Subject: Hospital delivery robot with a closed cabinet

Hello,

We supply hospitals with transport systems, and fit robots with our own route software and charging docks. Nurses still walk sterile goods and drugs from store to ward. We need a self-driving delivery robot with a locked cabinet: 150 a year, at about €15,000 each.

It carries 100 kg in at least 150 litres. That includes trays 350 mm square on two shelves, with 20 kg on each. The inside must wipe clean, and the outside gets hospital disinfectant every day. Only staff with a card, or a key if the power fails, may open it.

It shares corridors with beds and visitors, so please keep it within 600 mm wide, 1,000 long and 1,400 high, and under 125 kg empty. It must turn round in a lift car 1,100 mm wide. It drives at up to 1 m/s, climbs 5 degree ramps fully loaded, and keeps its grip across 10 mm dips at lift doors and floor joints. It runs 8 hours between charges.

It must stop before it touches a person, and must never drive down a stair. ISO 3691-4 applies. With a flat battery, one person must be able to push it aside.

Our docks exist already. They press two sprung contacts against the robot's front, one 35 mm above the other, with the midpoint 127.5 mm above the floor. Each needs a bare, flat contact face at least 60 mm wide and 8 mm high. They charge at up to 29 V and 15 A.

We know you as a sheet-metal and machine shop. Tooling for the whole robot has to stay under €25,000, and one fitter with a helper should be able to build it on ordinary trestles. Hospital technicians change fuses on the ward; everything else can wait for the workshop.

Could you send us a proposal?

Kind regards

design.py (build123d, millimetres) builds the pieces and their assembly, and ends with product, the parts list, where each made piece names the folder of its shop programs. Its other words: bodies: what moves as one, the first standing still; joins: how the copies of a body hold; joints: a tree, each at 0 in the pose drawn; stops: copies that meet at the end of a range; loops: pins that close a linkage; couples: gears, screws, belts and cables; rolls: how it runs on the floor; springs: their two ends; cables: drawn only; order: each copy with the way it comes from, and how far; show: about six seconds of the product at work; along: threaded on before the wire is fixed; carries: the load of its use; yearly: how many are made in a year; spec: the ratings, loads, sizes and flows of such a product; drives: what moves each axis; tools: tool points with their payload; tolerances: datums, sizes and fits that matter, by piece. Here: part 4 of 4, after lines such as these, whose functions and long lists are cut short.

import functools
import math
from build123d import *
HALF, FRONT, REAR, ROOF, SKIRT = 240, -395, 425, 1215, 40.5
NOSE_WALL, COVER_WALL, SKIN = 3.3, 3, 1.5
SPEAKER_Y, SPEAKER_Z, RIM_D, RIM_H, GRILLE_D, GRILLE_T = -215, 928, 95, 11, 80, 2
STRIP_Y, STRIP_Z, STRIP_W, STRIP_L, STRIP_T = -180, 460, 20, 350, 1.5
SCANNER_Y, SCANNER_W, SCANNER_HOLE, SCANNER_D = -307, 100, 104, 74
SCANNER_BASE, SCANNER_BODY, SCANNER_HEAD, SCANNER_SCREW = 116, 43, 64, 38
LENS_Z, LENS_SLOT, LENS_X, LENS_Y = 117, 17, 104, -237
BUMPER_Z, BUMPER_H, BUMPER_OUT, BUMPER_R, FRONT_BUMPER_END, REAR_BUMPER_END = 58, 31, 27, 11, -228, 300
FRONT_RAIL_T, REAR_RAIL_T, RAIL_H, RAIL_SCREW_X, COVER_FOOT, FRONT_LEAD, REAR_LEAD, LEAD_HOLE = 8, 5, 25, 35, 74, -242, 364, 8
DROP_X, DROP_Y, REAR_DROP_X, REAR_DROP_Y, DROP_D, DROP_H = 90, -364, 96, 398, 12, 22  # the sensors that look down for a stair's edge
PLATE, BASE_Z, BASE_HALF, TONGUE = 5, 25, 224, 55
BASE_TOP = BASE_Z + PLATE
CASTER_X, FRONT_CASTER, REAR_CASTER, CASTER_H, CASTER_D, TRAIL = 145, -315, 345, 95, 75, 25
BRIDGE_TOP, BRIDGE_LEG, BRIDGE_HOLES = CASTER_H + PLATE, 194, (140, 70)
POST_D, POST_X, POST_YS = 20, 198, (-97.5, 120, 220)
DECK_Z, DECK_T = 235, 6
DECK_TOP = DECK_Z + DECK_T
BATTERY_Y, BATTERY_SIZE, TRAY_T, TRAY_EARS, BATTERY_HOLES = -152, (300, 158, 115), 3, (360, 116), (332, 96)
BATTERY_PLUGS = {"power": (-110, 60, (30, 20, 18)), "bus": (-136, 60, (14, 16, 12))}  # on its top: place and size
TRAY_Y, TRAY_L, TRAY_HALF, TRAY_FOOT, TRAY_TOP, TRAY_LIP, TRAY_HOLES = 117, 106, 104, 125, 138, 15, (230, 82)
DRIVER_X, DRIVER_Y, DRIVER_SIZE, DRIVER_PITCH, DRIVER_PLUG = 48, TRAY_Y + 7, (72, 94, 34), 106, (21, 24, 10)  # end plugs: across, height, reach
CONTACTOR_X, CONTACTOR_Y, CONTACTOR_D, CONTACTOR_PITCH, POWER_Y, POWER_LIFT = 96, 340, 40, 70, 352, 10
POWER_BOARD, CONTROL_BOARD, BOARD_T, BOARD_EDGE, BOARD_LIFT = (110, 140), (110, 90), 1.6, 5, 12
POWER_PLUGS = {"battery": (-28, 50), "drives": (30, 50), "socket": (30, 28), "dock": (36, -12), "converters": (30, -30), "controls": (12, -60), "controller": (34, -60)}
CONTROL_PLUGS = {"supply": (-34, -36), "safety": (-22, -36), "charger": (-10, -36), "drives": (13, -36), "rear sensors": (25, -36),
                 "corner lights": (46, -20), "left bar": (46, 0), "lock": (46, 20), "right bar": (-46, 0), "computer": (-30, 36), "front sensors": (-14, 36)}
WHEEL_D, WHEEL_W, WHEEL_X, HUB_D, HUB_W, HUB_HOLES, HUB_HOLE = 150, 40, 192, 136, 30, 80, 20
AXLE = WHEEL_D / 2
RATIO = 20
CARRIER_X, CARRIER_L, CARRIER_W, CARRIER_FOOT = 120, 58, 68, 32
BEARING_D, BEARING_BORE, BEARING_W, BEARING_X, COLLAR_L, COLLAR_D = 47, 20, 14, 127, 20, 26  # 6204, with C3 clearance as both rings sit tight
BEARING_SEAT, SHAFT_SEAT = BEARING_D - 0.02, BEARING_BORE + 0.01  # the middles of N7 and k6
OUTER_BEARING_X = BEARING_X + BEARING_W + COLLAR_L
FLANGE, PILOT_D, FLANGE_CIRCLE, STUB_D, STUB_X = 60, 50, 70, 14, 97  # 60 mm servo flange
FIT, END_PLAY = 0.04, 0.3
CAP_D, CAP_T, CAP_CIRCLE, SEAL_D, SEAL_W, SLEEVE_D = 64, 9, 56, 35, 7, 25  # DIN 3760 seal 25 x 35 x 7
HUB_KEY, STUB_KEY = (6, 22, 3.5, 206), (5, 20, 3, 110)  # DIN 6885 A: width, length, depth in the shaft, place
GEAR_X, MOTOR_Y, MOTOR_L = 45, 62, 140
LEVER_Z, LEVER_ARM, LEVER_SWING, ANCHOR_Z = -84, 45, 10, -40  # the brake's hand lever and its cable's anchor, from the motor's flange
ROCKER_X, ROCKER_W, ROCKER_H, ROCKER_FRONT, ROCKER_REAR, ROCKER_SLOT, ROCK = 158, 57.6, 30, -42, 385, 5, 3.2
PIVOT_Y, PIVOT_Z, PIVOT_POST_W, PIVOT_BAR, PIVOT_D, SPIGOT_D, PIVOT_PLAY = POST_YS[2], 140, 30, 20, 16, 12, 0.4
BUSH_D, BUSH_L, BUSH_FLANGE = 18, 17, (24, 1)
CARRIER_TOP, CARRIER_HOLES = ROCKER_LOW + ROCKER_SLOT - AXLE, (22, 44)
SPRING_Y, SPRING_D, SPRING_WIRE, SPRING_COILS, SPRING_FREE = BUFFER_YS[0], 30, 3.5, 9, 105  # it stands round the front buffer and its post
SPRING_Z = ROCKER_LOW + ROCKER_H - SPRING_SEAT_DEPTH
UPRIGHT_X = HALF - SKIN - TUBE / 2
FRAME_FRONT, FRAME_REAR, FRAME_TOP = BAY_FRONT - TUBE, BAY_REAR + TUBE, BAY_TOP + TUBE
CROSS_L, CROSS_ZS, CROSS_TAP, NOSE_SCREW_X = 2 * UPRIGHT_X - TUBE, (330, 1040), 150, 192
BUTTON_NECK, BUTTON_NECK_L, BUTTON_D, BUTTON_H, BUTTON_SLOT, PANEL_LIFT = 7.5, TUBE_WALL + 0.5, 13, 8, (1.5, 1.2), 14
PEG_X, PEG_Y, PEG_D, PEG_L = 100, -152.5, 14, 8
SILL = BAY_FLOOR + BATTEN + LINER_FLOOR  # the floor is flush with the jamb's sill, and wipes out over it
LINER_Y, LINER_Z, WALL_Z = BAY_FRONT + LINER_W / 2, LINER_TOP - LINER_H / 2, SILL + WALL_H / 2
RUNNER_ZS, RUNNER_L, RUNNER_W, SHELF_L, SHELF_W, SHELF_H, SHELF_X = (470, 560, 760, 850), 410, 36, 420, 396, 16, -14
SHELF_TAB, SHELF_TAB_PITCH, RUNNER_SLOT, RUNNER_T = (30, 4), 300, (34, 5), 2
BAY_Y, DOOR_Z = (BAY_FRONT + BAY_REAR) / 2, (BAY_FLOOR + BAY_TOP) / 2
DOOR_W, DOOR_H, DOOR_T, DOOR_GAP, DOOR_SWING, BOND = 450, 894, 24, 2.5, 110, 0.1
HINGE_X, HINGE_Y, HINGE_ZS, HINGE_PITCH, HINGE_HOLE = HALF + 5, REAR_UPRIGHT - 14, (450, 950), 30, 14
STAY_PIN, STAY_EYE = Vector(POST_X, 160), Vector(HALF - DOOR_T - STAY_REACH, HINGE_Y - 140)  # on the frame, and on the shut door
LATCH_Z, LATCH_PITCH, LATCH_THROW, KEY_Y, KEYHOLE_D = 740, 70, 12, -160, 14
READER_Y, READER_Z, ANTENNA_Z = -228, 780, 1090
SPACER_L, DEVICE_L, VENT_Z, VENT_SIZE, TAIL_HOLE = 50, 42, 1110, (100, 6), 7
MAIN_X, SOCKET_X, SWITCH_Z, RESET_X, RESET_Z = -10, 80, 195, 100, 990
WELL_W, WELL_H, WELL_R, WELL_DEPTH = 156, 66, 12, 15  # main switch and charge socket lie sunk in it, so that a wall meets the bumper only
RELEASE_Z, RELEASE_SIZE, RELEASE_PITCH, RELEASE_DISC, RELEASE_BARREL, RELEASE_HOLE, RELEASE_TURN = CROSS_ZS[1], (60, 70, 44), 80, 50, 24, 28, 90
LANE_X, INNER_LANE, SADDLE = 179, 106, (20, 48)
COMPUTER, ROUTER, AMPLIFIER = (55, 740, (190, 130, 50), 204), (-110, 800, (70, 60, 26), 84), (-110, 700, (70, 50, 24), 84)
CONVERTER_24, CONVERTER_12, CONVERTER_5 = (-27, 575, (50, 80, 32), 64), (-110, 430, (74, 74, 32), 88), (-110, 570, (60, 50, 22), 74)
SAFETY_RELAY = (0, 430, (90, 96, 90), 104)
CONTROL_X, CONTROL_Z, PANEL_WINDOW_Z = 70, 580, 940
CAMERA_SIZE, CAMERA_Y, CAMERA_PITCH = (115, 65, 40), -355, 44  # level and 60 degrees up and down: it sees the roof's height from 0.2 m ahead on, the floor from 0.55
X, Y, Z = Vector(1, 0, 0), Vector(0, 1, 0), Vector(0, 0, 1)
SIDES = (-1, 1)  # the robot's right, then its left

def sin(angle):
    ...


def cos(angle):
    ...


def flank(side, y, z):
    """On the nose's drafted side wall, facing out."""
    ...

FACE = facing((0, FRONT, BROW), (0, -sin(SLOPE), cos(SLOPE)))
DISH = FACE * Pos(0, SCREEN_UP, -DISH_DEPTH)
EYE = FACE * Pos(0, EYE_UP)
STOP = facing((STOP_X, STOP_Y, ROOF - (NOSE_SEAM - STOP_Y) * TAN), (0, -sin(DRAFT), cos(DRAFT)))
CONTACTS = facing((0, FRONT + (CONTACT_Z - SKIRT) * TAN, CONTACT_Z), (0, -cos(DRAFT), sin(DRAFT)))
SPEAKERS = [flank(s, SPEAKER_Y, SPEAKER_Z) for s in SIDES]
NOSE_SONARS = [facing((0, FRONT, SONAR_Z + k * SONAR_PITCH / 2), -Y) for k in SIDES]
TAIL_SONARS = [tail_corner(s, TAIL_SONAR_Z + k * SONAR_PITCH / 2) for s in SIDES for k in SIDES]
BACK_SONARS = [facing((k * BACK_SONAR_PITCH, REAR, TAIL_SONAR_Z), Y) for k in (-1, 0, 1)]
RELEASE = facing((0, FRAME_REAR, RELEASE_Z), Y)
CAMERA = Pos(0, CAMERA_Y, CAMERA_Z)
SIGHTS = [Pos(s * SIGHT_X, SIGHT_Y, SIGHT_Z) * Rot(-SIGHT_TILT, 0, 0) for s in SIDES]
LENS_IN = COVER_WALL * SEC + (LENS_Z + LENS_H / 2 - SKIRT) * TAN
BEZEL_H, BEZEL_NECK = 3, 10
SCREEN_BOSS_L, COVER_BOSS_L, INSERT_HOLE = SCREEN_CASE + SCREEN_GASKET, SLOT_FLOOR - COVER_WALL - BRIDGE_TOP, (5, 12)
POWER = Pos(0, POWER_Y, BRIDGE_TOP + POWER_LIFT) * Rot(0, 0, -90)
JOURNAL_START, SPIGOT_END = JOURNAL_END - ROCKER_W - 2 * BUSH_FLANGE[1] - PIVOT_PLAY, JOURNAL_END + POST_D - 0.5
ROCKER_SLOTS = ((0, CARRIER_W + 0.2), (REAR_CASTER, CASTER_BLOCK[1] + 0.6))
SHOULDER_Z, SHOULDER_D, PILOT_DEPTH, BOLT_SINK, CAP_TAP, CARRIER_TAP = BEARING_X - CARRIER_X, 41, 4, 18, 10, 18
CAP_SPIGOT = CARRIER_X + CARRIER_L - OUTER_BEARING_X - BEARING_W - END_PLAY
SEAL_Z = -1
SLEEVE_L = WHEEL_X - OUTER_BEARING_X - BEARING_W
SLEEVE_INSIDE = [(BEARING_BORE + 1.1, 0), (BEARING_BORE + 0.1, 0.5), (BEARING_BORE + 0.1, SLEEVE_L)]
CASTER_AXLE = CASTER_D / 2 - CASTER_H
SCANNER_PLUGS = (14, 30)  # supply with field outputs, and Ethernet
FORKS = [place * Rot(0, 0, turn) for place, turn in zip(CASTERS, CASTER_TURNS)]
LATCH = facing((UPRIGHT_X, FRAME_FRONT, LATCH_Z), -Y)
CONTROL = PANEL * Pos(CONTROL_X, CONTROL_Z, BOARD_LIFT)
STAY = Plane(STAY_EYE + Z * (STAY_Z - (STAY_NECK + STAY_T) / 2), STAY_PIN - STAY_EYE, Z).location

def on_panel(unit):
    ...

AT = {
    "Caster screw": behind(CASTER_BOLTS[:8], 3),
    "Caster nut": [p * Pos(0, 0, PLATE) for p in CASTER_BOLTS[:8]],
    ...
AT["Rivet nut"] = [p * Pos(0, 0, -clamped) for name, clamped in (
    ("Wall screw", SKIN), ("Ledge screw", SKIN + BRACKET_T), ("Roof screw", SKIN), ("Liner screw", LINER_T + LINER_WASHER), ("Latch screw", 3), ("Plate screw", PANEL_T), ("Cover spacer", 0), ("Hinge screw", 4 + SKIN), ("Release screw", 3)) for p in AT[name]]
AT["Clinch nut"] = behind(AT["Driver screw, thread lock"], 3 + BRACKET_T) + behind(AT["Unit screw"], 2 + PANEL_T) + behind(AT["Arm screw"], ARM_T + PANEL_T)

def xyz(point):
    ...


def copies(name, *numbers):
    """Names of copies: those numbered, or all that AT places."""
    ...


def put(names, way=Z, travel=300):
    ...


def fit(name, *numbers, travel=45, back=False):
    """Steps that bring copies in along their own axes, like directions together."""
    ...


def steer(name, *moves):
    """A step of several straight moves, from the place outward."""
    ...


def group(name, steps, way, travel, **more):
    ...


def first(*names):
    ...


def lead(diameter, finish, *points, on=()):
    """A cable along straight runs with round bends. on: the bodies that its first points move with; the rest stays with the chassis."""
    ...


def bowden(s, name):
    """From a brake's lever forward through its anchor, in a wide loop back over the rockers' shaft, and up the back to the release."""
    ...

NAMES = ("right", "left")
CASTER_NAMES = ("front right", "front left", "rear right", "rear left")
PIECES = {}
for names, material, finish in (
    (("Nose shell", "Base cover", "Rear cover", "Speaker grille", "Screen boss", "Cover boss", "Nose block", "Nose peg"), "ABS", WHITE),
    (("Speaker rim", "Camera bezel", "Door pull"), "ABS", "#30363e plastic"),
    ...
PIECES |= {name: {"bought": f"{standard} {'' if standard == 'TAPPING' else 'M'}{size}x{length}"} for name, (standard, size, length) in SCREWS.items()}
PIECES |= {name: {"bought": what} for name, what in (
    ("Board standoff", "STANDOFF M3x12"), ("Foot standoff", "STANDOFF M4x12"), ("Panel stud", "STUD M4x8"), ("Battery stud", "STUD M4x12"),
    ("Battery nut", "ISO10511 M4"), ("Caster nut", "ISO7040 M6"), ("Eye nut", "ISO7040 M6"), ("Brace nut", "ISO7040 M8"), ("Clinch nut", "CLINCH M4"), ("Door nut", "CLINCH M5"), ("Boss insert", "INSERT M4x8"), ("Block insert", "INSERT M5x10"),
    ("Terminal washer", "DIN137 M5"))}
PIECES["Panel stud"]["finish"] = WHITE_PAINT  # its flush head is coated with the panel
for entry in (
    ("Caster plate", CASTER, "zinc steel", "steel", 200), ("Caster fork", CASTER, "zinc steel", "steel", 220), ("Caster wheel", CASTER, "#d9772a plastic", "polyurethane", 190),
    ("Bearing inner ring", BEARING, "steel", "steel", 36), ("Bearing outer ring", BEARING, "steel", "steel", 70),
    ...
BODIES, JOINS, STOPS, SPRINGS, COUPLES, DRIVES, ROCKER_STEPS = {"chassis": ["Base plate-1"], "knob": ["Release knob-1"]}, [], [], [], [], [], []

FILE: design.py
JOINTS = [{"name": "release", "type": "hinge", "on": "chassis", "moves": "knob", "at": xyz(RELEASE.position), "axis": [0, 1, 0], "range": [0, RELEASE_TURN], "holds_by": ["Release case-1", "Release knob-1"]}]
STOPS += [{"joint": "release", "at": at, "between": ["Release knob-1", "Release case-1"]} for at in (0, RELEASE_TURN)]
for n, (s, name) in enumerate(zip(SIDES, NAMES), 1):
    one = lambda *pieces: [f"{piece}-{n}" for piece in pieces]
    pair, four, six, out, caster = (2 * n - 1, 2 * n), range(4 * n - 3, 4 * n + 1), range(6 * n - 5, 6 * n + 1), X * s, [f"Caster {part}-{n + 2}" for part in ("plate", "fork", "wheel")]
    BODIES[f"{name} rocker"] = (
        one("Rocker", "Caster block", "Wheel carrier", "Bearing cap", "Shaft seal", "Gearbox case", "Motor stator") + caster[:1] + copies("Pivot bush", *pair) + copies("Bearing outer ring", *pair)
        + copies("Rocker screw, thread lock", *six) + [c for p in ("Block screw, thread lock", "Cap screw", "Gearbox screw, thread lock", "Motor screw, thread lock") for c in copies(p, *four)])
    BODIES[f"{name} wheel"] = one("Wheel shaft", "Seal sleeve", "Wheel key", "Gearbox key", "Wheel hub", "Tyre", "Wheel washer", "Wheel screw, thread lock", "Gearbox output") + copies("Bearing inner ring", *pair)
    BODIES |= {f"{name} rotor": one("Motor rotor", "Gearbox input"), f"{name} brake lever": one("Brake lever")}
    JOINTS += [
        {"name": f"{name} rocker", "type": "hinge", "on": "chassis", "moves": f"{name} rocker", "at": [s * ROCKER_X, PIVOT_Y, PIVOT_Z], "axis": [1, 0, 0], "range": [-ROCK, ROCK], "holds_by": "load"},
        {"name": f"{name} wheel", "type": "hinge", "on": f"{name} rocker", "moves": f"{name} wheel", "at": [s * (WHEEL_X + WHEEL_W / 2), 0, AXLE], "axis": [1, 0, 0]},
        {"name": f"{name} rotor", "type": "hinge", "on": f"{name} rocker", "moves": f"{name} rotor", "at": [s * GEAR_X, MOTOR_Y, AXLE], "axis": [0, 1, 0]},
        {"name": f"{name} brake lever", "type": "hinge", "on": f"{name} rocker", "moves": f"{name} brake lever", "at": [s * GEAR_X, MOTOR_Y - LEVER_Z, AXLE], "axis": [1, 0, 0], "range": [0, LEVER_SWING]},
    ]
    STOPS += [{"joint": f"{name} rocker", "at": way * ROCK, "between": [f"Rocker-{n}", f"Rubber buffer-{k}"]} for way, k in zip(SIDES, pair)]
    SPRINGS += [{"copy": f"Rocker spring-{n}", "from": ["chassis", [s * ROCKER_X, SPRING_Y, DECK_Z]], "to": [f"{name} rocker", [s * ROCKER_X, SPRING_Y, SPRING_Z]]}]
    COUPLES += [{"follows": f"{name} rotor", "drive": f"{name} wheel", "ratio": s * RATIO, "between": one("Gearbox input", "Gearbox output"), "unit": True},
                {"follows": f"{name} brake lever", "drive": "release", "ratio": LEVER_SWING / RELEASE_TURN, "cable": True}]
    DRIVES += [{"joint": f"{name} wheel", "by": one("Motor stator", "Motor rotor"), "rated": 11, "peak": 25, "speed": 764, "brake": True}]
    JOINS += [[c, f"Rocker-{n}", "press"] for c in copies("Pivot bush", *pair)] + [[c, f"Wheel carrier-{n}", "press"] for c in copies("Bearing outer ring", *pair)]
    JOINS += [[c, f"Wheel shaft-{n}", "press"] for c in copies("Bearing inner ring", *pair)]
    JOINS += [[*one("Shaft seal", "Bearing cap"), "press"], [*one("Tyre", "Wheel hub"), "overmould"], [*one("Gearbox input", "Motor rotor"), "clamp"]]
    drive = [
        first(f"Wheel carrier-{n}"),  # warmed to 100 C, so that the spindle goes in with no force through the balls
        *group(f"{name} spindle", [first(f"Wheel shaft-{n}"), *(put([f"Bearing inner ring-{k}", f"Bearing outer ring-{k}"], out * way, 70) for k, way in zip(pair, SIDES)), put(one("Gearbox key"), Y * s, 20)], out, 100),
        put(one("Gearbox case", "Gearbox output", "Gearbox input"), -out, 50), *fit("Gearbox screw, thread lock", *four, travel=80),
        put(one("Motor stator", "Motor rotor", "Brake lever"), Y, 50), *fit("Motor screw, thread lock", *four, travel=150),
        *group(f"{name} cap", [first(f"Bearing cap-{n}"), put(one("Shaft seal"), -out, 20)], out, 60), *fit("Cap screw", *four),
        put(one("Seal sleeve"), out, 60), put(one("Wheel key"), Y * s, 20),
        *group(f"{name} wheel", [first(f"Wheel hub-{n}"), {"put": one("Tyre"), "in_place": "poured"}], out, 60),  # the tread is injection moulded over the hub
        put(one("Wheel washer"), out, 30), *fit("Wheel screw, thread lock", n)]
    ROCKER_STEPS += group(f"{name} rocker", [
        first(f"Rocker-{n}"), *fit("Pivot bush", *pair), *group(f"{name} drive", drive, -Z, 40), *fit("Rocker screw, thread lock", *six[:4]),
        *group(f"{name} rear caster", [first(f"Caster block-{n}"), put(caster, -Z, 30), *fit("Block screw, thread lock", *four, travel=110)], -Z, 30), *fit("Rocker screw, thread lock", *six[4:])], out, 220)
    ROCKER_STEPS += [put(one("Pivot post"), out, 40), *fit("Pivot washer", n), *fit("Pivot screw, thread lock", n)]
for n, (name, place, holder) in enumerate(zip(CASTER_NAMES, FORKS, ("chassis", "chassis", "right rocker", "left rocker")), 1):
    BODIES |= {f"{name} fork": [f"Caster fork-{n}"], f"{name} caster": [f"Caster wheel-{n}"]}
    JOINTS += [{"name": f"{name} swivel", "type": "hinge", "on": holder, "moves": f"{name} fork", "at": xyz(place.position), "axis": [0, 0, 1]},
               {"name": f"{name} caster", "type": "hinge", "on": f"{name} fork", "moves": f"{name} caster", "at": xyz((place * Pos(0, -TRAIL, CASTER_AXLE)).position), "axis": [1, 0, 0]}]
BODIES["door"] = ["Door skin-1", "Door lining-1", "Door pull-1", "Door stiffener-1", "Door strike-1", *copies("Hinge door leaf", 1, 2), *copies("Door nut"), *copies("Door screw"),
                  "Stay bracket-1", *copies("Stay screw"), "Stay bush-1", "Eye screw-1", "Eye nut-1"]
BODIES |= {"stay": ["Door stay-1"], "bolt": ["Latch bolt-1"]}
JOINTS += [
    {"name": "latch", "type": "slide", "on": "chassis", "moves": "bolt", "at": xyz(LATCH.position), "axis": [0, -1, 0], "range": [0, LATCH_THROW]},
    {"name": "door", "type": "hinge", "on": "chassis", "moves": "door", "at": [HINGE_X, HINGE_Y, DOOR_Z], "axis": [0, 0, 1], "range": [0, DOOR_SWING], "after": {"latch": LATCH_THROW}, "holds_by": ["Hinge frame leaf-1", "Hinge door leaf-1"]},
    {"name": "stay", "type": "hinge", "on": "door", "moves": "stay", "at": xyz(STAY.position), "axis": [0, 0, 1]},
]
LOOPS = [{"between": ["stay", "chassis"], "type": "slot", "at": xyz(STAY_PIN + Z * STAY.position.Z), "axis": [0, 0, 1], "along": list((STAY_PIN - STAY_EYE).normalized())}]
STOPS += [{"joint": "door", "at": DOOR_SWING, "between": ["Door stay-1", "Stay bush-2"]}, {"joint": "door", "at": 0, "between": ["Door lining-1", "Door gasket-1"]},
          *({"joint": "latch", "at": at, "between": ["Latch bolt-1", "Latch case-1"]} for at in (0, LATCH_THROW))]
DRIVES += [{"joint": "latch", "by": ["Latch case-1", "Latch bolt-1"], "rated": 60, "peak": 90, "speed": 30}]


def join(kind, base, *parts):
    JOINS.extend([part, base, kind] for part in parts)


# MIG welds in the chassis (the ribs on their inner side, clear of the posts), TIG in frame and liner, spot welds on the runners.
# The frame's welds are dressed flush where deck, liner and panels lie on it; the liner's floor welds are ground to a cove
join("weld", "Base plate-1", "Front bridge-1", "Rear bridge-1", *copies("Chassis rib", 1, 2))
join("weld", "Front bridge-1", *copies("Chassis rib", 1, 2))
for name in (*copies("Floor bearer", 1, 2, 3), "Cross rail-7"):
    join("weld", name, *copies("Floor batten", 1, 2, 3))
for n in (1, 2):
    join("weld", f"Front upright-{n}", *copies("Side rail", n, n + 2), *copies("Cross rail", 1, 2, 3))
    join("weld", f"Rear upright-{n}", *copies("Side rail", n, n + 2), *copies("Cross rail", 4, 5, 6, 7))
    join("weld", f"Side rail-{n}", *copies("Floor bearer", 1, 2, 3))
    join("weld", f"Side rail-{n + 2}", "Stay rail-1")
    join("press", ("Right panel-1", "Left panel-1")[n - 1], *copies("Panel stud", *range(6 * n - 5, 6 * n + 1)), *copies("Foot standoff", 2 * n - 1, 2 * n))
    join("glue", f"Speaker rim-{n}", f"Speaker grille-{n}")
    join("glue", "Nose shell-1", f"Side strip-{n}")
    join("glue", f"Corner lens-{n}", f"Corner light-{n}")
    join("rests", f"Shelf runner-{2 * n}", f"Shelf-{n}")
    join("rests", f"Shelf runner-{2 * n + 4}", f"Shelf-{n}")
join("weld", "Liner wall-1", "Door jamb-1", "Liner floor-1", "Liner ceiling-1", *copies("Shelf runner", 1, 2, 3, 4))
join("weld", "Liner back-1", "Liner wall-1", "Door jamb-1", "Liner floor-1", "Liner ceiling-1", *copies("Shelf runner", 5, 6, 7, 8))
join("weld", "Door jamb-1", "Liner floor-1", "Liner ceiling-1")
join("glue", "Door jamb-1", "Door gasket-1")
join("glue", "Roof-1", *copies("Roof seal", 1, 2))
join("glue", "Door skin-1", "Door lining-1", "Door pull-1", "Door stiffener-1", "Door strike-1")
join("glue", "Door lining-1", "Door stiffener-1")
join("press", "Door skin-1", *copies("Door nut"))
join("press", "Driver tray-1", *copies("Clinch nut", 1, 2, 3, 4))
join("press", "Electronics plate-1", *copies("Board standoff"), *copies("Clinch nut", *range(5, 23)))
join("press", "Battery tray-1", *copies("Battery stud"))
join("crimp", "Stay rail-1", "Pin rivet nut-1")
join("crimp", "Rear upright-2", *copies("Pin rivet nut", 2, 3))
for name, numbers in (("Front upright-1", (1,)), ("Front upright-2", (2, 11, 12)), ("Rear upright-2", (21, 22, 23, 24)), ("Cross rail-1", (7, 9, 13, 15)), ("Cross rail-2", (8, 10, 14, 16)), ("Cross rail-3", (3, 4)), ("Cross rail-4", (17, 18)), ("Cross rail-5", (19, 20, 25, 26)), ("Cross rail-6", (5, 6))):
    join("crimp", name, *copies("Rivet nut", *numbers))
join("glue", "Battery strap-1", *copies("Battery pad", 1, 2))
join("glue", "Deck-1", *copies("Edge grommet", 1, 2), *copies("Cable saddle", *range(1, 8)))
join("glue", "Electronics plate-1", *copies("Cable saddle", *range(8, 12)))
join("glue", "Base cover-1", "Contact block-1", *copies("Cover boss"), *copies("Corner lens", 1, 2))
join("glue", "Nose shell-1", "Camera window-1", "Camera bezel-1", "Screen gasket-1", "Card reader-1", *copies("Nose block", 1, 2, 3, 4), *copies("Nose peg"), *copies("Screen boss"), *copies("Light bar"), *copies("Antenna"))
join("glue", "Camera window-1", "Band-1")
join("glue", "Camera bezel-1", "Face camera-1")
join("glue", "Front rail-1", "Front bumper-1")
join("glue", "Rear rail-1", "Rear bumper-1")
join("press", "Front rail-1", "Cable sleeve-1")
join("press", "Rear rail-1", "Cable sleeve-2")
join("press", "Nose shell-1", *copies("Ultrasonic sensor", 1, 2))  # each sensor's sleeve also has a barb behind the wall
join("press", "Rear cover-1", *copies("Ultrasonic sensor", *range(3, 10)))
for n in (1, 2, 3, 4):  # the inserts are melted in
    join("press", f"Cover boss-{n}", f"Boss insert-{n}")
    join("press", f"Screen boss-{n}", f"Boss insert-{n + 4}")
    join("press", f"Nose block-{n}", f"Block insert-{n}")

INWARD = -Plane(FACE).z_dir
DOOR_ASIDE = {"aside": dict.fromkeys(BODIES["door"] + copies("Hinge frame leaf", 1, 2), [250, 0, 0])}


def side_panel_steps(n, name):
    """A panel gets its studs, buttons and feet, goes into the keyholes, is lowered, and is locked from below."""
    studs, feet = range(6 * n - 5, 6 * n + 1), (2 * n - 1, 2 * n)
    steps = [first(name + "-1"), *fit("Panel stud", *studs, back=True), *fit("Foot standoff", *feet, back=True), *fit("Panel button", *studs)]
    return [{"group": name.lower(), "steps": steps}, steer("@" + name.lower(), Z * PANEL_LIFT, X * SIDES[n - 1] * 60), *fit("Foot screw", *feet)]


def bumper_steps(n, end, way):
    """A bumper is bonded to its rail at the bench; the two go on as one, and are screwed from behind."""
    steps = [first(f"{end} rail-1"), *fit("Cable sleeve", n), put(f"{end} bumper-1", way, 200)]
    return [*group(f"{end.lower()} bumper", steps, way, 200), *fit("Rail screw", 4 * n - 3, 4 * n - 2, travel=200), *fit("Rail screw", 4 * n - 1, 4 * n, travel=30)]


# Service: the rear cover comes off after four screws, and frees fuses, power board and contactors; the nose after four, and frees the electronics.
# On a workshop lift a side panel comes off after two screws (the left one after the door), and frees wheel and motor; the battery comes out downward after four,
# and a bumper with its rail after four, which a key reaches through the casters' openings.
# The nose's blocks and pegs are bonded in a jig that stands for the frame.
# The chassis lies on trestles with its wheels hanging, and the rockers' springs go in at their free length; the frame's screws, tightened in turn, draw the deck down on them.
ORDER = [
    first("Base plate-1"), put(["Front bridge-1", "Rear bridge-1"], Z, 100), put(copies("Chassis rib", 1, 2), Z, 100), *bumper_steps(1, "Front", -Y), *bumper_steps(2, "Rear", Y),
    *(put([f"Caster plate-{n}", f"Caster fork-{n}", f"Caster wheel-{n}"], -Z, 110) for n in (1, 2)), *fit("Caster screw", travel=110), *fit("Caster nut"),
    put("Antistatic strap-1", -Z, 30), *fit("Strap screw"), *fit("Drop sensor", 1, 2, 3, 4), *fit("Sensor nut", 1, 2, 3, 4, travel=100),
    *group("running gear", [first("Rocker shaft-1"), *ROCKER_STEPS], Z, 230),
    put(copies("Deck post", 1, 2, 3, 4), Z, 220), *fit("Post screw"), *fit("Brace bolt"), *fit("Brace nut", travel=20),
    *group("drivers", [first("Driver tray-1"), *fit("Clinch nut", 1, 2, 3, 4, travel=120), put(copies("Servo driver", 1, 2), Z, 50), *fit("Driver screw, thread lock", travel=60)], Z, 220), *fit("Tray screw", travel=220),
    *fit("Board spacer"), put("Power board-1", Z, 150), *fit("Board screw", *range(1, 7), travel=150), put(copies("Contactor", 1, 2), Z, 150), *fit("Contactor screw", travel=150),
    *group("scanner", [first("Scanner bracket-1"), put(["Lidar housing-1", "Lidar head-1"], Z, 30), *fit("Scanner screw")], Z, 150), *fit("Bracket screw", travel=150),
    *fit("Rocker spring", travel=100),

    *group("deck", [first("Deck-1"), put(copies("Edge grommet", 1, 2), -Y, 40), *fit("Cable saddle", *range(1, 8)), put(copies("Buffer post", 1, 2, 3, 4), -Z, 30), *fit("Deck screw"), put(copies("Rubber buffer", 1, 2, 3, 4), -Z, 30)], Z, 150),
    *group("frame", [
        first("Front upright-1"), put(copies("Side rail", 1, 3), Y, 30), put("Rear upright-1", Y, 30), put(copies("Cross rail", *range(1, 8)) + copies("Floor bearer", 1, 2, 3) + ["Stay rail-1"], X, 30),
        put(copies("Side rail", 2), X, 30), put(["Front upright-2", "Rear upright-2"], X, 30), put("Side rail-4", X, 40),
        put(copies("Floor batten", 1, 2, 3), Y, 500), *fit("Rivet nut", travel=20), *fit("Pin rivet nut", travel=20)], Z, 50), *fit("Frame screw", travel=60),
    put("Slot wall-1", Z, 90), *fit("Wall screw"),
    {"group": "base nose", "steps": [
        first("Base cover-1"), *fit("Cover boss", travel=130), *fit("Boss insert", 1, 2, 3, 4), *(put(f"Corner lens-{n}", (-s, 1, 0), 8) for n, s in enumerate(SIDES, 1)), *fit("Corner light", travel=10),
        put("Contact block-1", -Plane(CONTACTS).z_dir, 100), put(copies("Charging strip", 1, 2), Plane(CONTACTS).z_dir, 30), *fit("Contact screw"),
        *fit("Terminal spacer"), *fit("Ring lug"), *fit("Terminal washer"), *fit("Terminal screw")]},
    steer("@base nose", Z * 70, Y * -330), *fit("Cover screw", travel=110),
    *group("roof", [first("Roof-1"), *(put(f"Roof seal-{n}", X * s, 30) for n, s in enumerate(SIDES, 1))], Z, 70), *fit("Roof screw"), put("Nose ledge-1", -Y, 30), *fit("Ledge screw"), *side_panel_steps(2, "Left panel"),
    *group("liner", [
        first("Liner wall-1"), put("Liner back-1", X, 450), put(copies("Shelf runner", *range(1, 9)), X, 450), put("Liner floor-1", -Z, 30), put("Liner ceiling-1", Z, 30), put("Door jamb-1", X, 30), put("Door gasket-1", X, 30)], X, 500),
    *fit("Liner washer"), *fit("Liner screw"), *(steer(name, Z * (SHELF_TAB[1] + 2), X * 480) for name in copies("Shelf", 1, 2)), steer("Stay post-1", Z * -40, X * 80),
    put(["Latch case-1", "Latch bolt-1"], -Y, 60), *fit("Latch screw", travel=70),
    *group("electronics", [
        first("Electronics plate-1"), *fit("Clinch nut", *range(5, 23)), *fit("Cable saddle", *range(8, 12)), *fit("Board standoff", back=True), put("Controller board-1", -Y, 30), *fit("Board screw", *range(7, 13)),
        put([name + "-1" for name in ("Computer", "Wireless unit", "Audio amplifier", "Converter 24 V", "Converter 12 V", "Converter 5 V", "Safety relay")], -Y, 30), *fit("Unit screw", travel=110),
        put("Camera arm-1", -Y, 100), *fit("Arm screw", travel=260), put("Depth camera-1", Z, 150), *fit("Camera screw"), *fit("Drop sensor", 5, 6), *fit("Sensor nut", 5, 6)], -Y, 300), *fit("Plate screw", travel=60),
    {"group": "nose", "steps": [
        first("Nose shell-1"), *fit("Nose peg", travel=20), put("Camera window-1", Y, 280), put("Band-1", -Y, 100),
        *(steer(f"{piece}-{n}", X * -s * 20, Y * 120) for piece in ("Light bar", "Antenna") for n, s in enumerate(SIDES, 1)), put(copies("Nose block", 1, 2, 3, 4), Y, 50), *fit("Block insert"),
        *fit("Screen boss", travel=40), *fit("Boss insert", 5, 6, 7, 8), put("Screen gasket-1", INWARD, 60), put("Touchscreen-1", INWARD, 60), put(copies("Screen clamp", 1, 2), INWARD, 30), *fit("Clamp screw"),
        put("Camera bezel-1", -INWARD, 30), put("Face camera-1", INWARD, 30), put("Stop button-1", Plane(STOP).z_dir, 60), *fit("Device nut", 1, travel=50),
        *fit("Speaker rim"), *fit("Speaker"), *fit("Speaker screw"), *fit("Speaker grille"), *fit("Side strip"), *fit("Card reader"), *fit("Ultrasonic sensor", 1, 2)]},
    steer("@nose", Z * (PEG_L + 2), Y * -300), *fit("Nose screw", travel=60),
    *group("door", [
        first("Door skin-1"), *fit("Door nut"), put("Door pull-1", X, 30), put("Door stiffener-1", -X, 30), put("Door lining-1", -X, 40), put("Door strike-1", -Y, 20),
        *(put([f"Hinge frame leaf-{n}", f"Hinge door leaf-{n}"], X, 30) for n in (1, 2)), *fit("Door screw"),
        put("Stay bracket-1", -X, 30), *fit("Stay screw"), put("Door stay-1", -X, 40), *fit("Stay bush", 1), *fit("Eye screw"), *fit("Eye nut")],
        X, 90, aside={"Latch bolt-1": [0, -LATCH_THROW, 0]}),
    *(steer(name, Z * -80, X * 120) | DOOR_ASIDE for name in ("Stay bush-2", "Pin screw, thread lock-1")),
    *(step | DOOR_ASIDE for step in fit("Dog bolt, thread lock", travel=30)),
    *fit("Hinge screw", travel=60),
    *fit("Cover spacer"), put(["Release case-1", "Release knob-1"], Y, 30), *fit("Release screw", travel=90),
    *group("tail", [first("Rear cover-1"), put("Main switch-1", -Y, 60), put(["Reset button-1", "Charge socket-1"], Y, 60), *fit("Device nut", 2, 3, 4, travel=60), *fit("Ultrasonic sensor", *range(3, 10))], Y, 90), *fit("Rear screw"),
    *group("battery", [
        first("Battery tray-1"), *fit("Battery stud", back=True), put("Battery-1", Z, 40),
        *group("strap", [first("Battery strap-1"), put(copies("Battery pad", 1, 2), -Z, 130)], Z, 130), *fit("Battery nut", travel=130)], -Z, 180), *fit("Battery screw"),
    *side_panel_steps(1, "Right panel"),
]

POWER_AT = {name: (POWER * Pos(x, y, BOARD_T)).position for name, (x, y) in POWER_PLUGS.items()}
CONTROL_AT = {name: (CONTROL * Pos(x, y, BOARD_T)).position for name, (x, y) in CONTROL_PLUGS.items()}
RED, BLACK, GREY, ORANGE, YELLOW = "#b02020 rubber", "black rubber", "grey rubber", "#d9772a rubber", "#d8b820 rubber"
CHASE_Y, CHASE_TOP, LOW_LANE = FRAME_FRONT + 12, DECK_TOP + 21, 145
BATTERY_PLUG, BATTERY_BUS = (Vector(x, BATTERY_Y + y, BASE_Z + BATTERY_SIZE[2] + size[2]) for x, y, size in BATTERY_PLUGS.values())
STUD_X, STUD_Y, STUD_Z, COIL_Y = 11, CONTACTOR_Y - 5, BRIDGE_TOP + 58, CONTACTOR_Y - CONTACTOR_D / 2
DEVICE_Y, RESET_Y, DROP_TOP = REAR - WELL_DEPTH - DEVICE_L, REAR - DEVICE_L, BRIDGE_TOP + DROP_H
PLUG_Z, SIGNAL_Y, SIGNAL_Z = TRAY_TOP + DRIVER_PLUG[1], DRIVER_Y - 30, TRAY_TOP + DRIVER_SIZE[2] + 10
SCANNER_CABLES = [(32, SCANNER_Y + SCANNER_W / 2 + 4, SCANNER_BASE + z) for z in SCANNER_PLUGS]


def spot(place, x=0, y=0, z=0):
    return (place * Pos(x, y, z)).position


def on_power(name, z, across=0):
    """The last corner and the end of a cable that comes down on a plug of the power board."""
    end = POWER_AT[name] + Y * across
    return (end.X, end.Y, z), end


def on_driver(x, end, run):
    """The last corner and the end of a cable into a driver's front (-1) or rear (1) plugs."""
    y = DRIVER_Y + end * (DRIVER_SIZE[1] / 2 + DRIVER_PLUG[2])
    return (x, y + end * run, PLUG_Z), (x, y, PLUG_Z)


def on_signal(x, z):
    return (x, SIGNAL_Y, z), (x, SIGNAL_Y, SIGNAL_Z)


def rising(point, z):
    """The start and the first corner of a cable that leaves upward."""
    return point, (point.X, point.Y, z)


def on_control(name, out=24, across=0):
    end = CONTROL_AT[name] + X * across
    return end - Y * out, end


def on_unit(unit, across, side, run=30, out=0):
    """Into the lower (-1) or upper (1) row of plugs of a unit on the electronics plate."""
    end = spot(on_panel(unit), across, side * (unit[2][1] / 2 + 6), unit[2][2] / 2 + out)
    return end + Z * side * run, end


def chase(x, z, run=32):
    """Forward at height z, then up through a notch in the deck."""
    return (x, CHASE_Y + run, z), (x, CHASE_Y, z), (x, CHASE_Y, CHASE_TOP)


def back_of(place, depth, run, x=0, y=0):
    return spot(place, x, y, -depth), spot(place, x, y, -depth - run)


def to_relay(x, across):
    """From a notch past the front of the controller's cables to the safety relay."""
    return (x, -205, 300), *on_unit(SAFETY_RELAY, across, -1, 50 - across)


def to_control(x, name, out=24):
    """From a notch up the front of the plate to a plug of the controller."""
    corner, end = on_control(name, out)
    return (x, corner.Y, 310), (x, corner.Y, 400), (corner.X, corner.Y, 490), corner, end


# Supply rails
#   20 to 29.2 V: battery (40 Ah, 50 A fuse and BMS inside) > main switch > power board, in 6 mm2
#   drives, 30 A fuse: power board > two contactors in series > both drivers, in 6 and 4 mm2; each motor takes 11 A rated and 23 A peak
#   converters, 10 A fuse: 12 V 10 A for computer, screen, radio and amplifier; 5 V 5 A for the USB cameras and the card reader
#   controls, 5 A fuse: a steady 24 V 4 A (2.5 A used) for safety relay, contactor coils, brakes, lidar, drop sensors, lock, lights and the controller board, which makes its own 5 V and 3.3 V
#   charging, 20 A fuse, in 2.5 mm2, for a steady 15 A: the socket, or the strips through an ideal diode and a relay; the diode keeps the battery off the strips and off the dock's sense line.
#     The socket's lead has a plug of another family than the strips', so that the two can't be swapped
# Each motor has one orange cable to its driver (three phases and the brake's pair), and a grey one for encoder and Hall sensors.
# Stop circuit, in yellow cables. The safety relay has two groups of outputs; the computer stays on under both.
#   Emergency stop: the stop button (two channels) and the brake release's switch drop both contactors, and all that a protective stop does. Only the reset button at the rear sets them again.
#   Protective stop: the lidar's field, both bumpers, the drop sensors and the charge socket's pilot contact drop both drivers' safe-torque-off inputs and the brakes' 24 V,
#   so the brakes close whatever the motors generate. It resets itself 2 s after the cause has gone, and a bumper or drop sensor lets the robot back away at 0.12 m/s.
#   The relay reads both encoders from the drivers, and selects the lidar's field by the speed: 1000 ahead of the bumper up to 1 m/s, at which the robot stops in 410, or in 750 down a 5 degree ramp;
#   250 up to 0.5 m/s (140 or 214); 100 up to 0.25 m/s (55 or 66), for doors and lifts; 50 at a standstill and while the wheels turn against each other, at up to 0.06 m/s, for turns on the spot (22 at the corners). When the controller asks for docking, the field leaves out the dock's width, and the relay holds the robot to 0.15 m/s.
#   It holds reversing to 0.12 m/s. The robot then stops in 17, or in 21 down a 5 degree ramp, and nothing on the rear cover is nearer than 24 to the bumper's face.
#   Drop sensors, wired in pairs: two see the floor 1000 ahead of the front casters, and open at a fall of 130 (a 5 degree crest gives 96); two watch it 74 ahead of them, for turns and creeping; two 78 behind the reversing rear casters.
# The staff's key, in the barrel beside the reset button, pulls both brakes off by Bowden cables with no power, for one person to push; it comes out only with the brakes on again.
# CAN joins computer, controller, drivers and battery. The nine ultrasonic sensors answer in turn, each at its address, on the controller's RS-485 bus.
# Lock and lights hang on the controller; the lidar and the radio (Ethernet), screen, cameras and card reader (USB) on the computer. There is no fan.
# The cables in the outer lanes are tied to the middle posts, clear of the rockers' springs; the ties aren't drawn
# Leads to nose and rear cover have plugs and 600 of slack, so that these can stand on the floor, and the battery's have 250; they are drawn short
CABLES = [
    # battery, main switch, contactors, drivers
    lead(6, RED, *rising(BATTERY_PLUG - X * 6, 186), (MAIN_X - 5, -10, 196), (MAIN_X - 5, DEVICE_Y, 196)),
    lead(6, RED, (MAIN_X + 5, DEVICE_Y, SWITCH_Z), (MAIN_X + 5, 325, SWITCH_Z), *on_power("battery", SWITCH_Z, -3.6)),
    lead(6, BLACK, *rising(BATTERY_PLUG + X * 6, 184), (INNER_LANE, -20, 192), (INNER_LANE, 300, 192), (INNER_LANE, POWER_AT["battery"].Y + 3.6, 172), *on_power("battery", 172, 3.6)),
    lead(6, RED, (CONTACTOR_X - STUD_X - 5, CONTACTOR_Y, STUD_Z), *on_power("drives", STUD_Z, 3.6)),
    lead(6, RED, *((s * (CONTACTOR_X + STUD_X), y, z) for s, y, z in ((1, STUD_Y, STUD_Z), (1, 296, 176), (-1, 296, 176), (-1, STUD_Y, STUD_Z)))),
    lead(6, RED, (STUD_X - CONTACTOR_X, STUD_Y, STUD_Z), (STUD_X - CONTACTOR_X, 315, STUD_Z), *on_driver(-69, 1, 15)),
    lead(6, BLACK, *on_power("drives", PLUG_Z, -3.6)[::-1], *on_driver(69, 1, 15)),
    *(lead(5, finish, *on_driver(-x, 1, run)[::-1], *on_driver(x, 1, run)) for finish, x, run in ((RED, 22, 19), (BLACK, 32, 27))),
    # motors with brakes, and encoders: their loops round the tray's front edge take the rockers' swing
    *(lead(d, finish, (s * (GEAR_X + 10), y, z), (s * x, y, z), *((s * x, turn + 90, z - dip) for _ in range(dip > 0)), (s * x, turn, z - dip), (s * plug, turn, PLUG_Z), *on_driver(s * plug, -1, 1)[1:], on=[f"{name} rocker"] * 2)
      for s, name in zip(SIDES, NAMES) for d, finish, x, y, z, turn, dip, plug in ((7, ORANGE, 95, MOTOR_Y + 96, AXLE + 34, 22, 0, 63), (5, GREY, 84, MOTOR_Y + 127, AXLE + 33, 42, 20, 76))),
    *(bowden(s, name) for s, name in zip(SIDES, NAMES)),
    # CAN
    lead(5, GREY, *on_signal(72, 222)[::-1], (INNER_LANE, 55, 222), (INNER_LANE, -30, 222), *chase(96, 222), *to_control(96, "drives")),
    lead(5, GREY, *on_signal(-33, 222)[::-1], *on_signal(33, 222)),
    lead(4, GREY, *rising(BATTERY_BUS, 178), (-100, -20, 190), (-100, 45, 190), (-76, 65, 204), *on_signal(-64, 204)),
    lead(4, GREY, *on_unit(COMPUTER, -15, -1)[1:], *on_control("computer", 14.4 + 2)),
    # charging
    *(lead(4, finish, spot(place, -17, 0, 3), spot(place, -54, 0, 3), (-70, -348, z), (-70, -290, z + rise), (-x, -262, LOW_LANE + drop), (-x, -80, LOW_LANE + drop + 6), (-LANE_X, -40, lane), (-LANE_X, 225, lane),
           (-120, 250, lane), (-30, 292 + 2 * across, lane - 10), *on_power("dock", lane - 10, across))
      for finish, place, z, rise, drop, x, lane, across in ((RED, AT["Ring lug"][1], 145, 0, 0, 168, 200, -2.5), (BLACK, AT["Ring lug"][0], 112, 15, -7, 160, 193, 2.5))),
    lead(7, BLACK, (SOCKET_X - 3, DEVICE_Y, SWITCH_Z), (SOCKET_X - 3, POWER_AT["socket"].Y + 12, SWITCH_Z), *on_power("socket", SWITCH_Z)),
    lead(3, GREY, *on_power("controller", 226)[::-1], (INNER_LANE - 6, 230, 229), (INNER_LANE - 6, 0, 229), *chase(88, 229, 24), *to_control(88, "charger", 16)),
    # the battery's voltage into the nose
    lead(7, BLACK, *on_power("converters", 204)[::-1], (-111, 220, 204), (-111, 0, 204), *chase(-130, 204), (-130, -157, 305), *on_unit(CONVERTER_12, -20, -1)),
    lead(5, BLACK, *on_power("controls", 213)[::-1], (-101, 290, 213), (-101, 0, 213), *chase(-66, 213), (-55, -150, 310), (-55, -150, 480), *on_unit(CONVERTER_24, -12, -1, 20)),
    # 24 V
    lead(4, BLACK, *on_unit(CONVERTER_24, 2, -1, 14)[::-1], *on_unit(SAFETY_RELAY, -22, 1, 16)),
    lead(4, BLACK, *on_unit(CONVERTER_24, 14, -1, 20)[::-1], (10, -185, 509), *on_control("supply", 35)),
    # stop circuit
    *(lead(4, YELLOW, (s * CONTACTOR_X, COIL_Y, z), (s * CONTACTOR_X, y, z), (-122, y, z + 20), (-122, y, lane), (-111, 220, lane), (-111, 0, lane), *chase(x, lane, 22), (x, -170, 300), *on_unit(SAFETY_RELAY, across, -1, 20))
      for s, y, z, lane, x, across in ((-1, 298, 135, 221, -100, -21), (1, 280, 112, 213, -112, -27))),
    lead(5, YELLOW, *on_signal(-74, 224)[::-1], (-101, 55, 224), (-101, 0, 224), *chase(-84, 224, 22), (-84, -165, 295), *on_unit(SAFETY_RELAY, -15, -1, 30)),
    lead(5, YELLOW, *on_signal(-22, 211)[::-1], *on_signal(22, 211)),
    lead(4, YELLOW, *on_signal(-55, 216)[::-1], (-84, 70, 214), (-101, 45, 203), (-101, 0, 203), *chase(-75, 203, 22), (-75, -165, 290), *on_unit(SAFETY_RELAY, -9, -1, 38)),
    lead(4, YELLOW, *on_signal(60, 210)[::-1], (101, 50, 210), (101, -30, 210), *chase(102, 210, 22), *to_relay(102, 21)),
    lead(3, YELLOW, (SOCKET_X + 5, DEVICE_Y, SWITCH_Z), (SOCKET_X + 5, 345, SWITCH_Z), (111, 280, 203), (111, 0, 203), *chase(127, 203, 40), *to_relay(127, 33)),
    lead(4, YELLOW, (RESET_X + 4, RESET_Y, RESET_Z), (RESET_X + 4, 360, RESET_Z), (LANE_X, 360, 600), (LANE_X, 394, 380), (LANE_X, 394, 214), (LANE_X, -62, 214), *chase(64, 214, 24), *on_unit(SAFETY_RELAY, -3, -1, 42)),
    lead(4, YELLOW, (20, FRAME_REAR + 8, RELEASE_Z - RELEASE_SIZE[1] / 2), (20, FRAME_REAR + 8, 975), (RESET_X - 24, 358, RESET_Z), (RESET_X - 4, 358, RESET_Z), (RESET_X - 4, RESET_Y, RESET_Z)),
    lead(4, YELLOW, (HALF, REAR_LEAD, BUMPER_Z), (218, REAR_LEAD, BUMPER_Z), (218, REAR_LEAD, 185), (LANE_X, 300, 205), (LANE_X, -62, 205), *chase(70, 205, 24), *on_unit(SAFETY_RELAY, 3, -1, 34)),
    lead(4, YELLOW, (HALF, FRONT_LEAD, BUMPER_Z), (212, FRONT_LEAD, BUMPER_Z), (LANE_X - 4, -170, 140), (LANE_X - 4, -110, 140), (140, -96, 172), (76, -104, 180), (76, CHASE_Y, 215), (76, CHASE_Y, CHASE_TOP), *on_unit(SAFETY_RELAY, 9, -1, 26)),
    lead(5, YELLOW, SCANNER_CABLES[0], (158, *SCANNER_CABLES[0][1:]), (158, -125, 148), (135, -110, 160), (82, -112, 172), (82, CHASE_Y, 205), (82, CHASE_Y, CHASE_TOP), *on_unit(SAFETY_RELAY, 15, -1, 18)),
    lead(5, YELLOW, *back_of(STOP, 42, 70), (-58, -183, 900), (-58, -183, 640), *on_unit(SAFETY_RELAY, -10, 1, 50)),
    lead(4, YELLOW, *on_unit(SAFETY_RELAY, 22, 1, 18)[::-1], (48, -196, 506), *on_control("safety", 44)),
    lead(3, YELLOW, *rising(Vector(-DROP_X, DROP_Y, DROP_TOP), 134), (-DROP_X, -243, 134), (DROP_X - 4, -243, 138), *rising(Vector(DROP_X - 3, DROP_Y, DROP_TOP), 138)[::-1]),
    lead(3, YELLOW, *rising(Vector(DROP_X + 3, DROP_Y, DROP_TOP), 138), (140, -300, 138), (140, -270, 153), (113, -200, 150), (113, CHASE_Y, 150), (113, CHASE_Y, CHASE_TOP), *to_relay(113, 27)),
    lead(3, YELLOW, *rising(Vector(REAR_DROP_X, REAR_DROP_Y, DROP_TOP), 142), *rising(Vector(3 - REAR_DROP_X, REAR_DROP_Y, DROP_TOP), 142)[::-1]),
    lead(3, YELLOW, *rising(Vector(-3 - REAR_DROP_X, REAR_DROP_Y, DROP_TOP), 214), (-LANE_X, 340, 214), (-LANE_X, -50, 214), *chase(-121, 226, 24), (-121, -170, 305), *on_unit(SAFETY_RELAY, -33, -1, 13)),
    lead(3, YELLOW, *(spot(SIGHTS[k], x, 0, DROP_H + run) for k, x, run in ((1, 0, 0), (1, 0, 20), (0, 3, 20), (0, 3, 0)))),
    lead(3, YELLOW, *(spot(SIGHTS[0], -3, 0, DROP_H + run) for run in (0, 20)), (-64, -200, 890), (-64, -183, 820), (-64, -183, 640), *on_unit(SAFETY_RELAY, -16, 1, 50)),
    # 12 V and 5 V
    lead(6, BLACK, *on_unit(CONVERTER_12, 0, 1, 22)[::-1], *on_unit(CONVERTER_5, 0, -1, 22)),
    lead(6, BLACK, *on_unit(CONVERTER_12, 24, 1)[::-1], (-72, -200, 560), (-20, -190, 630), *on_unit(COMPUTER, -60, -1, 20)),
    lead(5, BLACK, *on_unit(CONVERTER_12, -24, 1, 20)[::-1], (-160, -168, 530), (-160, -168, 615), *on_unit(AMPLIFIER, -20, -1, 22)),
    lead(5, BLACK, on_unit(AMPLIFIER, 0, 1)[1], on_unit(ROUTER, 0, -1, out=-1)[1]),
    lead(5, BLACK, *on_unit(ROUTER, 10, 1, 150)[::-1], *back_of(DISH, NOSE_WALL + SCREEN_BOSS_L + 8, 50, 46)[::-1]),
    lead(5, BLACK, *on_unit(CONVERTER_5, 16, 1, 30)[::-1], *on_unit(COMPUTER, -72, -1, 24)),
    # the computer's sensors and outputs
    lead(5, GREY, SCANNER_CABLES[1], (166, *SCANNER_CABLES[1][1:]), (166, -120, 148), (136, -112, 185), (134, CHASE_Y, 220), (134, CHASE_Y, CHASE_TOP), (140, -163, 305), (140, -163, 600), *on_unit(COMPUTER, 72, -1)),
    *(lead(5, GREY, *back_of(DISH, NOSE_WALL + SCREEN_BOSS_L + 8, 60, x), *on_unit(COMPUTER, x - COMPUTER[0], 1, 120)) for x in (60, 72)),
    lead(4, GREY, *back_of(EYE, BEZEL_NECK + 14, 30), *on_unit(COMPUTER, 35, 1, 260)),
    lead(5, GREY, *(spot(CAMERA, 45, CAMERA_SIZE[1] / 2 + run, CAMERA_SIZE[2] / 2) for run in (0, 25)), *on_unit(COMPUTER, 50, 1, 120)),
    lead(4, GREY, *back_of(flank(1, READER_Y, READER_Z + 25), NOSE_WALL + 10, 40), *on_unit(COMPUTER, 68, 1, 50)),
    lead(5, GREY, *on_unit(ROUTER, 24, 1, 30)[::-1], *on_unit(COMPUTER, -60, 1, 55)),
    lead(4, GREY, *on_unit(AMPLIFIER, 22, -1, 20)[::-1], (-70, -205, 650), (30, -205, 645), *on_unit(COMPUTER, -40, -1, 24)),
    *(lead(3, BLACK, *back_of(flank(s, SPEAKER_Y, ANTENNA_Z + 20), NOSE_WALL + 3, 40), *on_unit(ROUTER, across, 1, run)) for s, across, run in ((-1, -22, 80), (1, -8, 220))),
    *(lead(3, BLACK, *back_of(place, NOSE_WALL + 28, 25), (x, -222, 830), (x, -200, AMPLIFIER[1] + 28), (x, -156, AMPLIFIER[1] + 28)) for place, x in zip(SPEAKERS, (-132, -90))),
    # the controller's sensors and outputs
    lead(4, GREY, (UPRIGHT_X - 4, -175, LATCH_Z - 27), (UPRIGHT_X - 4, -175, 665), *on_control("lock", 27)),
    *(lead(4, GREY, *back_of(flank(s, y, CONTROL_Z), NOSE_WALL + 8, 30), *turns, *on_control(name, out)) for s, y, name, out, turns in ((-1, -190, "right bar", 62, [(-150, -212, CONTROL_Z)]), (1, STRIP_Y, "left bar", 31, []))),
    *(lead(3, GREY, *back_of(place, 20, 35), on_control("front sensors", 70, across)[0], on_control("front sensors", 0, across)[1]) for place, across in zip(NOSE_SONARS, (2.5, -2.5))),
    *(lead(2.5, GREY, *back_of(TAIL_SONARS[k], 20, 12, 0, up), *back_of(TAIL_SONARS[k + 1], 20, 12, 0, -up)[::-1]) for k, up in ((0, 3.5), (2, 3.5))),
    *(lead(2.5, GREY, *back_of(a, 20, 22, 3.5), *back_of(b, 20, 22, -3.5)[::-1]) for a, b in zip(BACK_SONARS, BACK_SONARS[1:])),
    *(lead(2.5, GREY, *back_of(a, 20, 22, s * 3.5), (s * CROSS_TAP, 383, 346), *back_of(b, 20, 12, 0, 3.5)[::-1]) for s, a, b in zip(SIDES, BACK_SONARS[::2], TAIL_SONARS[1::2])),
    lead(3, GREY, *back_of(TAIL_SONARS[2], 20, 15, 0, -3.5), (LANE_X + 6, 384, 224), (LANE_X, 300, 224), (LANE_X, -62, 224), *chase(107, 226, 20), *to_control(107, "rear sensors", 16)),
    lead(4, GREY, (6 + LENS_IN - HALF, LENS_Y - 3, LENS_Z), (HALF - LENS_IN - 6, LENS_Y - 3, LENS_Z)),
    lead(4, GREY, (HALF - LENS_IN - 4.5, LENS_Y + 4, LENS_Z), (HALF - LENS_IN - 4.5, -200, LENS_Z), (179, -165, 130), (179, -112, 130), (150, -66, 160), (120, -98, 190), (120, CHASE_Y, 210), (120, CHASE_Y, CHASE_TOP), *to_control(120, "corner lights", 15)),
]


def limits(datums, *features):
    return {"general": "ISO 2768-mK", "datums": datums, "features": list(features)}


def seat(diameter, z, size, **more):
    """A round face about the piece's z."""
    return {"at": [0, diameter / 2, z], "size": size, **more}


def flats(place, *points):
    return [{"at": list(point), "place": place} for point in points]


# Every fit has limits of its own, on the size as drawn. Bore, collar and spigot leave the wheel's bearings 0.15 to 0.7 of end play.
# At the worst the stub has 0.02 of play in the gearbox, the shaft 0.03 in the hub, the cap 0.01 in its bore, and the carrier 0.12 in the rocker's slot.
TOLERANCES = {
    "Wheel carrier": limits(
        [[PILOT_D / 2 + 4, 0, CARRIER_L], [0, BEARING_SEAT / 2, CARRIER_L / 2]], seat(BEARING_SEAT, CARRIER_L / 2, "JS7", ra=1.6), seat(PILOT_D, PILOT_DEPTH / 2, "H7", position=0.04),
        *flats(0.05, (0, SHOULDER_D / 2 + 1, SHOULDER_Z)), *flats(0.04, *((s * CARRIER_W / 2, CARRIER_TOP - ROCKER_SLOT / 2, CARRIER_L / 2) for s in SIDES))),
    "Wheel shaft": limits(
        [[0, COLLAR_D / 2 - 1, OUTER_BEARING_X]], *(seat(SHAFT_SEAT, x + BEARING_W / 2, "js6", ra=0.8) for x in (BEARING_X, OUTER_BEARING_X)),
        seat(STUB_D - FIT, STUB_KEY[3], "js8"), seat(BEARING_BORE - FIT, HUB_KEY[3], "js7"), *flats(0.05, (0, COLLAR_D / 2 - 1, BEARING_X + BEARING_W))),
    "Bearing cap": limits(
        [[CAP_CIRCLE / 2 * cos(45), CAP_CIRCLE / 2 * sin(45), 0]], seat(BEARING_SEAT - FIT, -CAP_SPIGOT / 2, "js7"), seat(SEAL_D, SEAL_Z + SEAL_W / 2, "H8", ra=1.6), *flats(0.05, (0, SHOULDER_D / 2 + 1, -CAP_SPIGOT))),
    "Seal sleeve": limits([[0, SLEEVE_D / 2 - 1.2, SLEEVE_L]], seat(SLEEVE_D, SLEEVE_L / 2, "h9", ra=0.8), seat(SLEEVE_INSIDE[-1][0], SLEEVE_L / 2, "H9")),
    "Wheel hub": limits([[0, BEARING_BORE, 0]], seat(BEARING_BORE, HUB_W / 2, "H8")),
    "Rocker": limits(
        [[-ROCKER_W / 2, PIVOT_Y - BUSH_D, ROCKER_H / 2]], {"at": [0, PIVOT_Y, ROCKER_H / 2], "size": "H7"}, *flats(0.1, (ROCKER_W / 2, PIVOT_Y - BUSH_D, ROCKER_H / 2)),
        *(face for (y, long), place in zip(ROCKER_SLOTS, (0.04, 0.1)) for face in flats(place, *((0, y + s * long / 2, ROCKER_SLOT / 2) for s in SIDES)))),
    "Rocker shaft": limits(
        [[0, PIVOT_BAR / 2 - 1, JOURNAL_START]], *(seat(d - FIT, s * z, size) for s in SIDES for d, z, size in ((PIVOT_D, ROCKER_X, "js7"), (SPIGOT_D, POST_X, "js8")))),
    "Pivot post": limits([[POST_D / 2 - 2, 0, 0]], {"at": [0, 0, PIVOT_Z - BASE_TOP], "size": "H7"}),
}
SWIVELS = [f"{name} swivel" for name in CASTER_NAMES]

product = {
    "name": "Hospital delivery robot",
    "yearly": 150,
    "pieces": PIECES,
    "bodies": BODIES,
    "joins": JOINS,
    "joints": JOINTS,
    "stops": STOPS,
    "springs": SPRINGS,
    "loops": LOOPS,
    "couples": COUPLES,
    "drives": DRIVES,
    "rolls": {"along": [0, -1, 0], "wheels": [["right wheel", "Tyre-1"], ["left wheel", "Tyre-2"], *([f"{name} caster", f"Caster wheel-{n}"] for n, name in enumerate(CASTER_NAMES, 1))]},
    "tools": [{"on": "Liner floor-1", "at": [SHELF_X, LINER_Y, SILL], "payload_kg": 100}],
    "carries": [{"on": ["Liner floor-1"], "newtons": 590}, {"on": ["Shelf-1"], "newtons": 195}, {"on": ["Shelf-2"], "newtons": 195}],
    "tolerances": TOLERANCES,
    "cables": CABLES,
    "order": ORDER,
    "show": [
        {"move": {"roll": 60, SWIVELS[0]: 180}, "seconds": 0.5},
        {"move": {"roll": 500}, "seconds": 1.5},
        {"move": {"latch": LATCH_THROW}, "seconds": 0.6},
        {"move": {"door": DOOR_SWING}, "seconds": 1.2},
        {"move": {"door": 0}, "seconds": 1.2},
        {"move": {"latch": 0}, "seconds": 0.6},
        {"move": {"roll": 420, SWIVELS[0]: 0, **dict.fromkeys(SWIVELS[1:], 180)}, "seconds": 0.6},
        {"move": {"roll": 0}, "seconds": 1.4},
    ],
    "spec": {"grams": 100000, "size": [2 * (HALF + BUMPER_OUT), REAR - FRONT + 2 * BUMPER_OUT, None], "volts": 25.6, "watts": 100, "run_hours": 8},
}
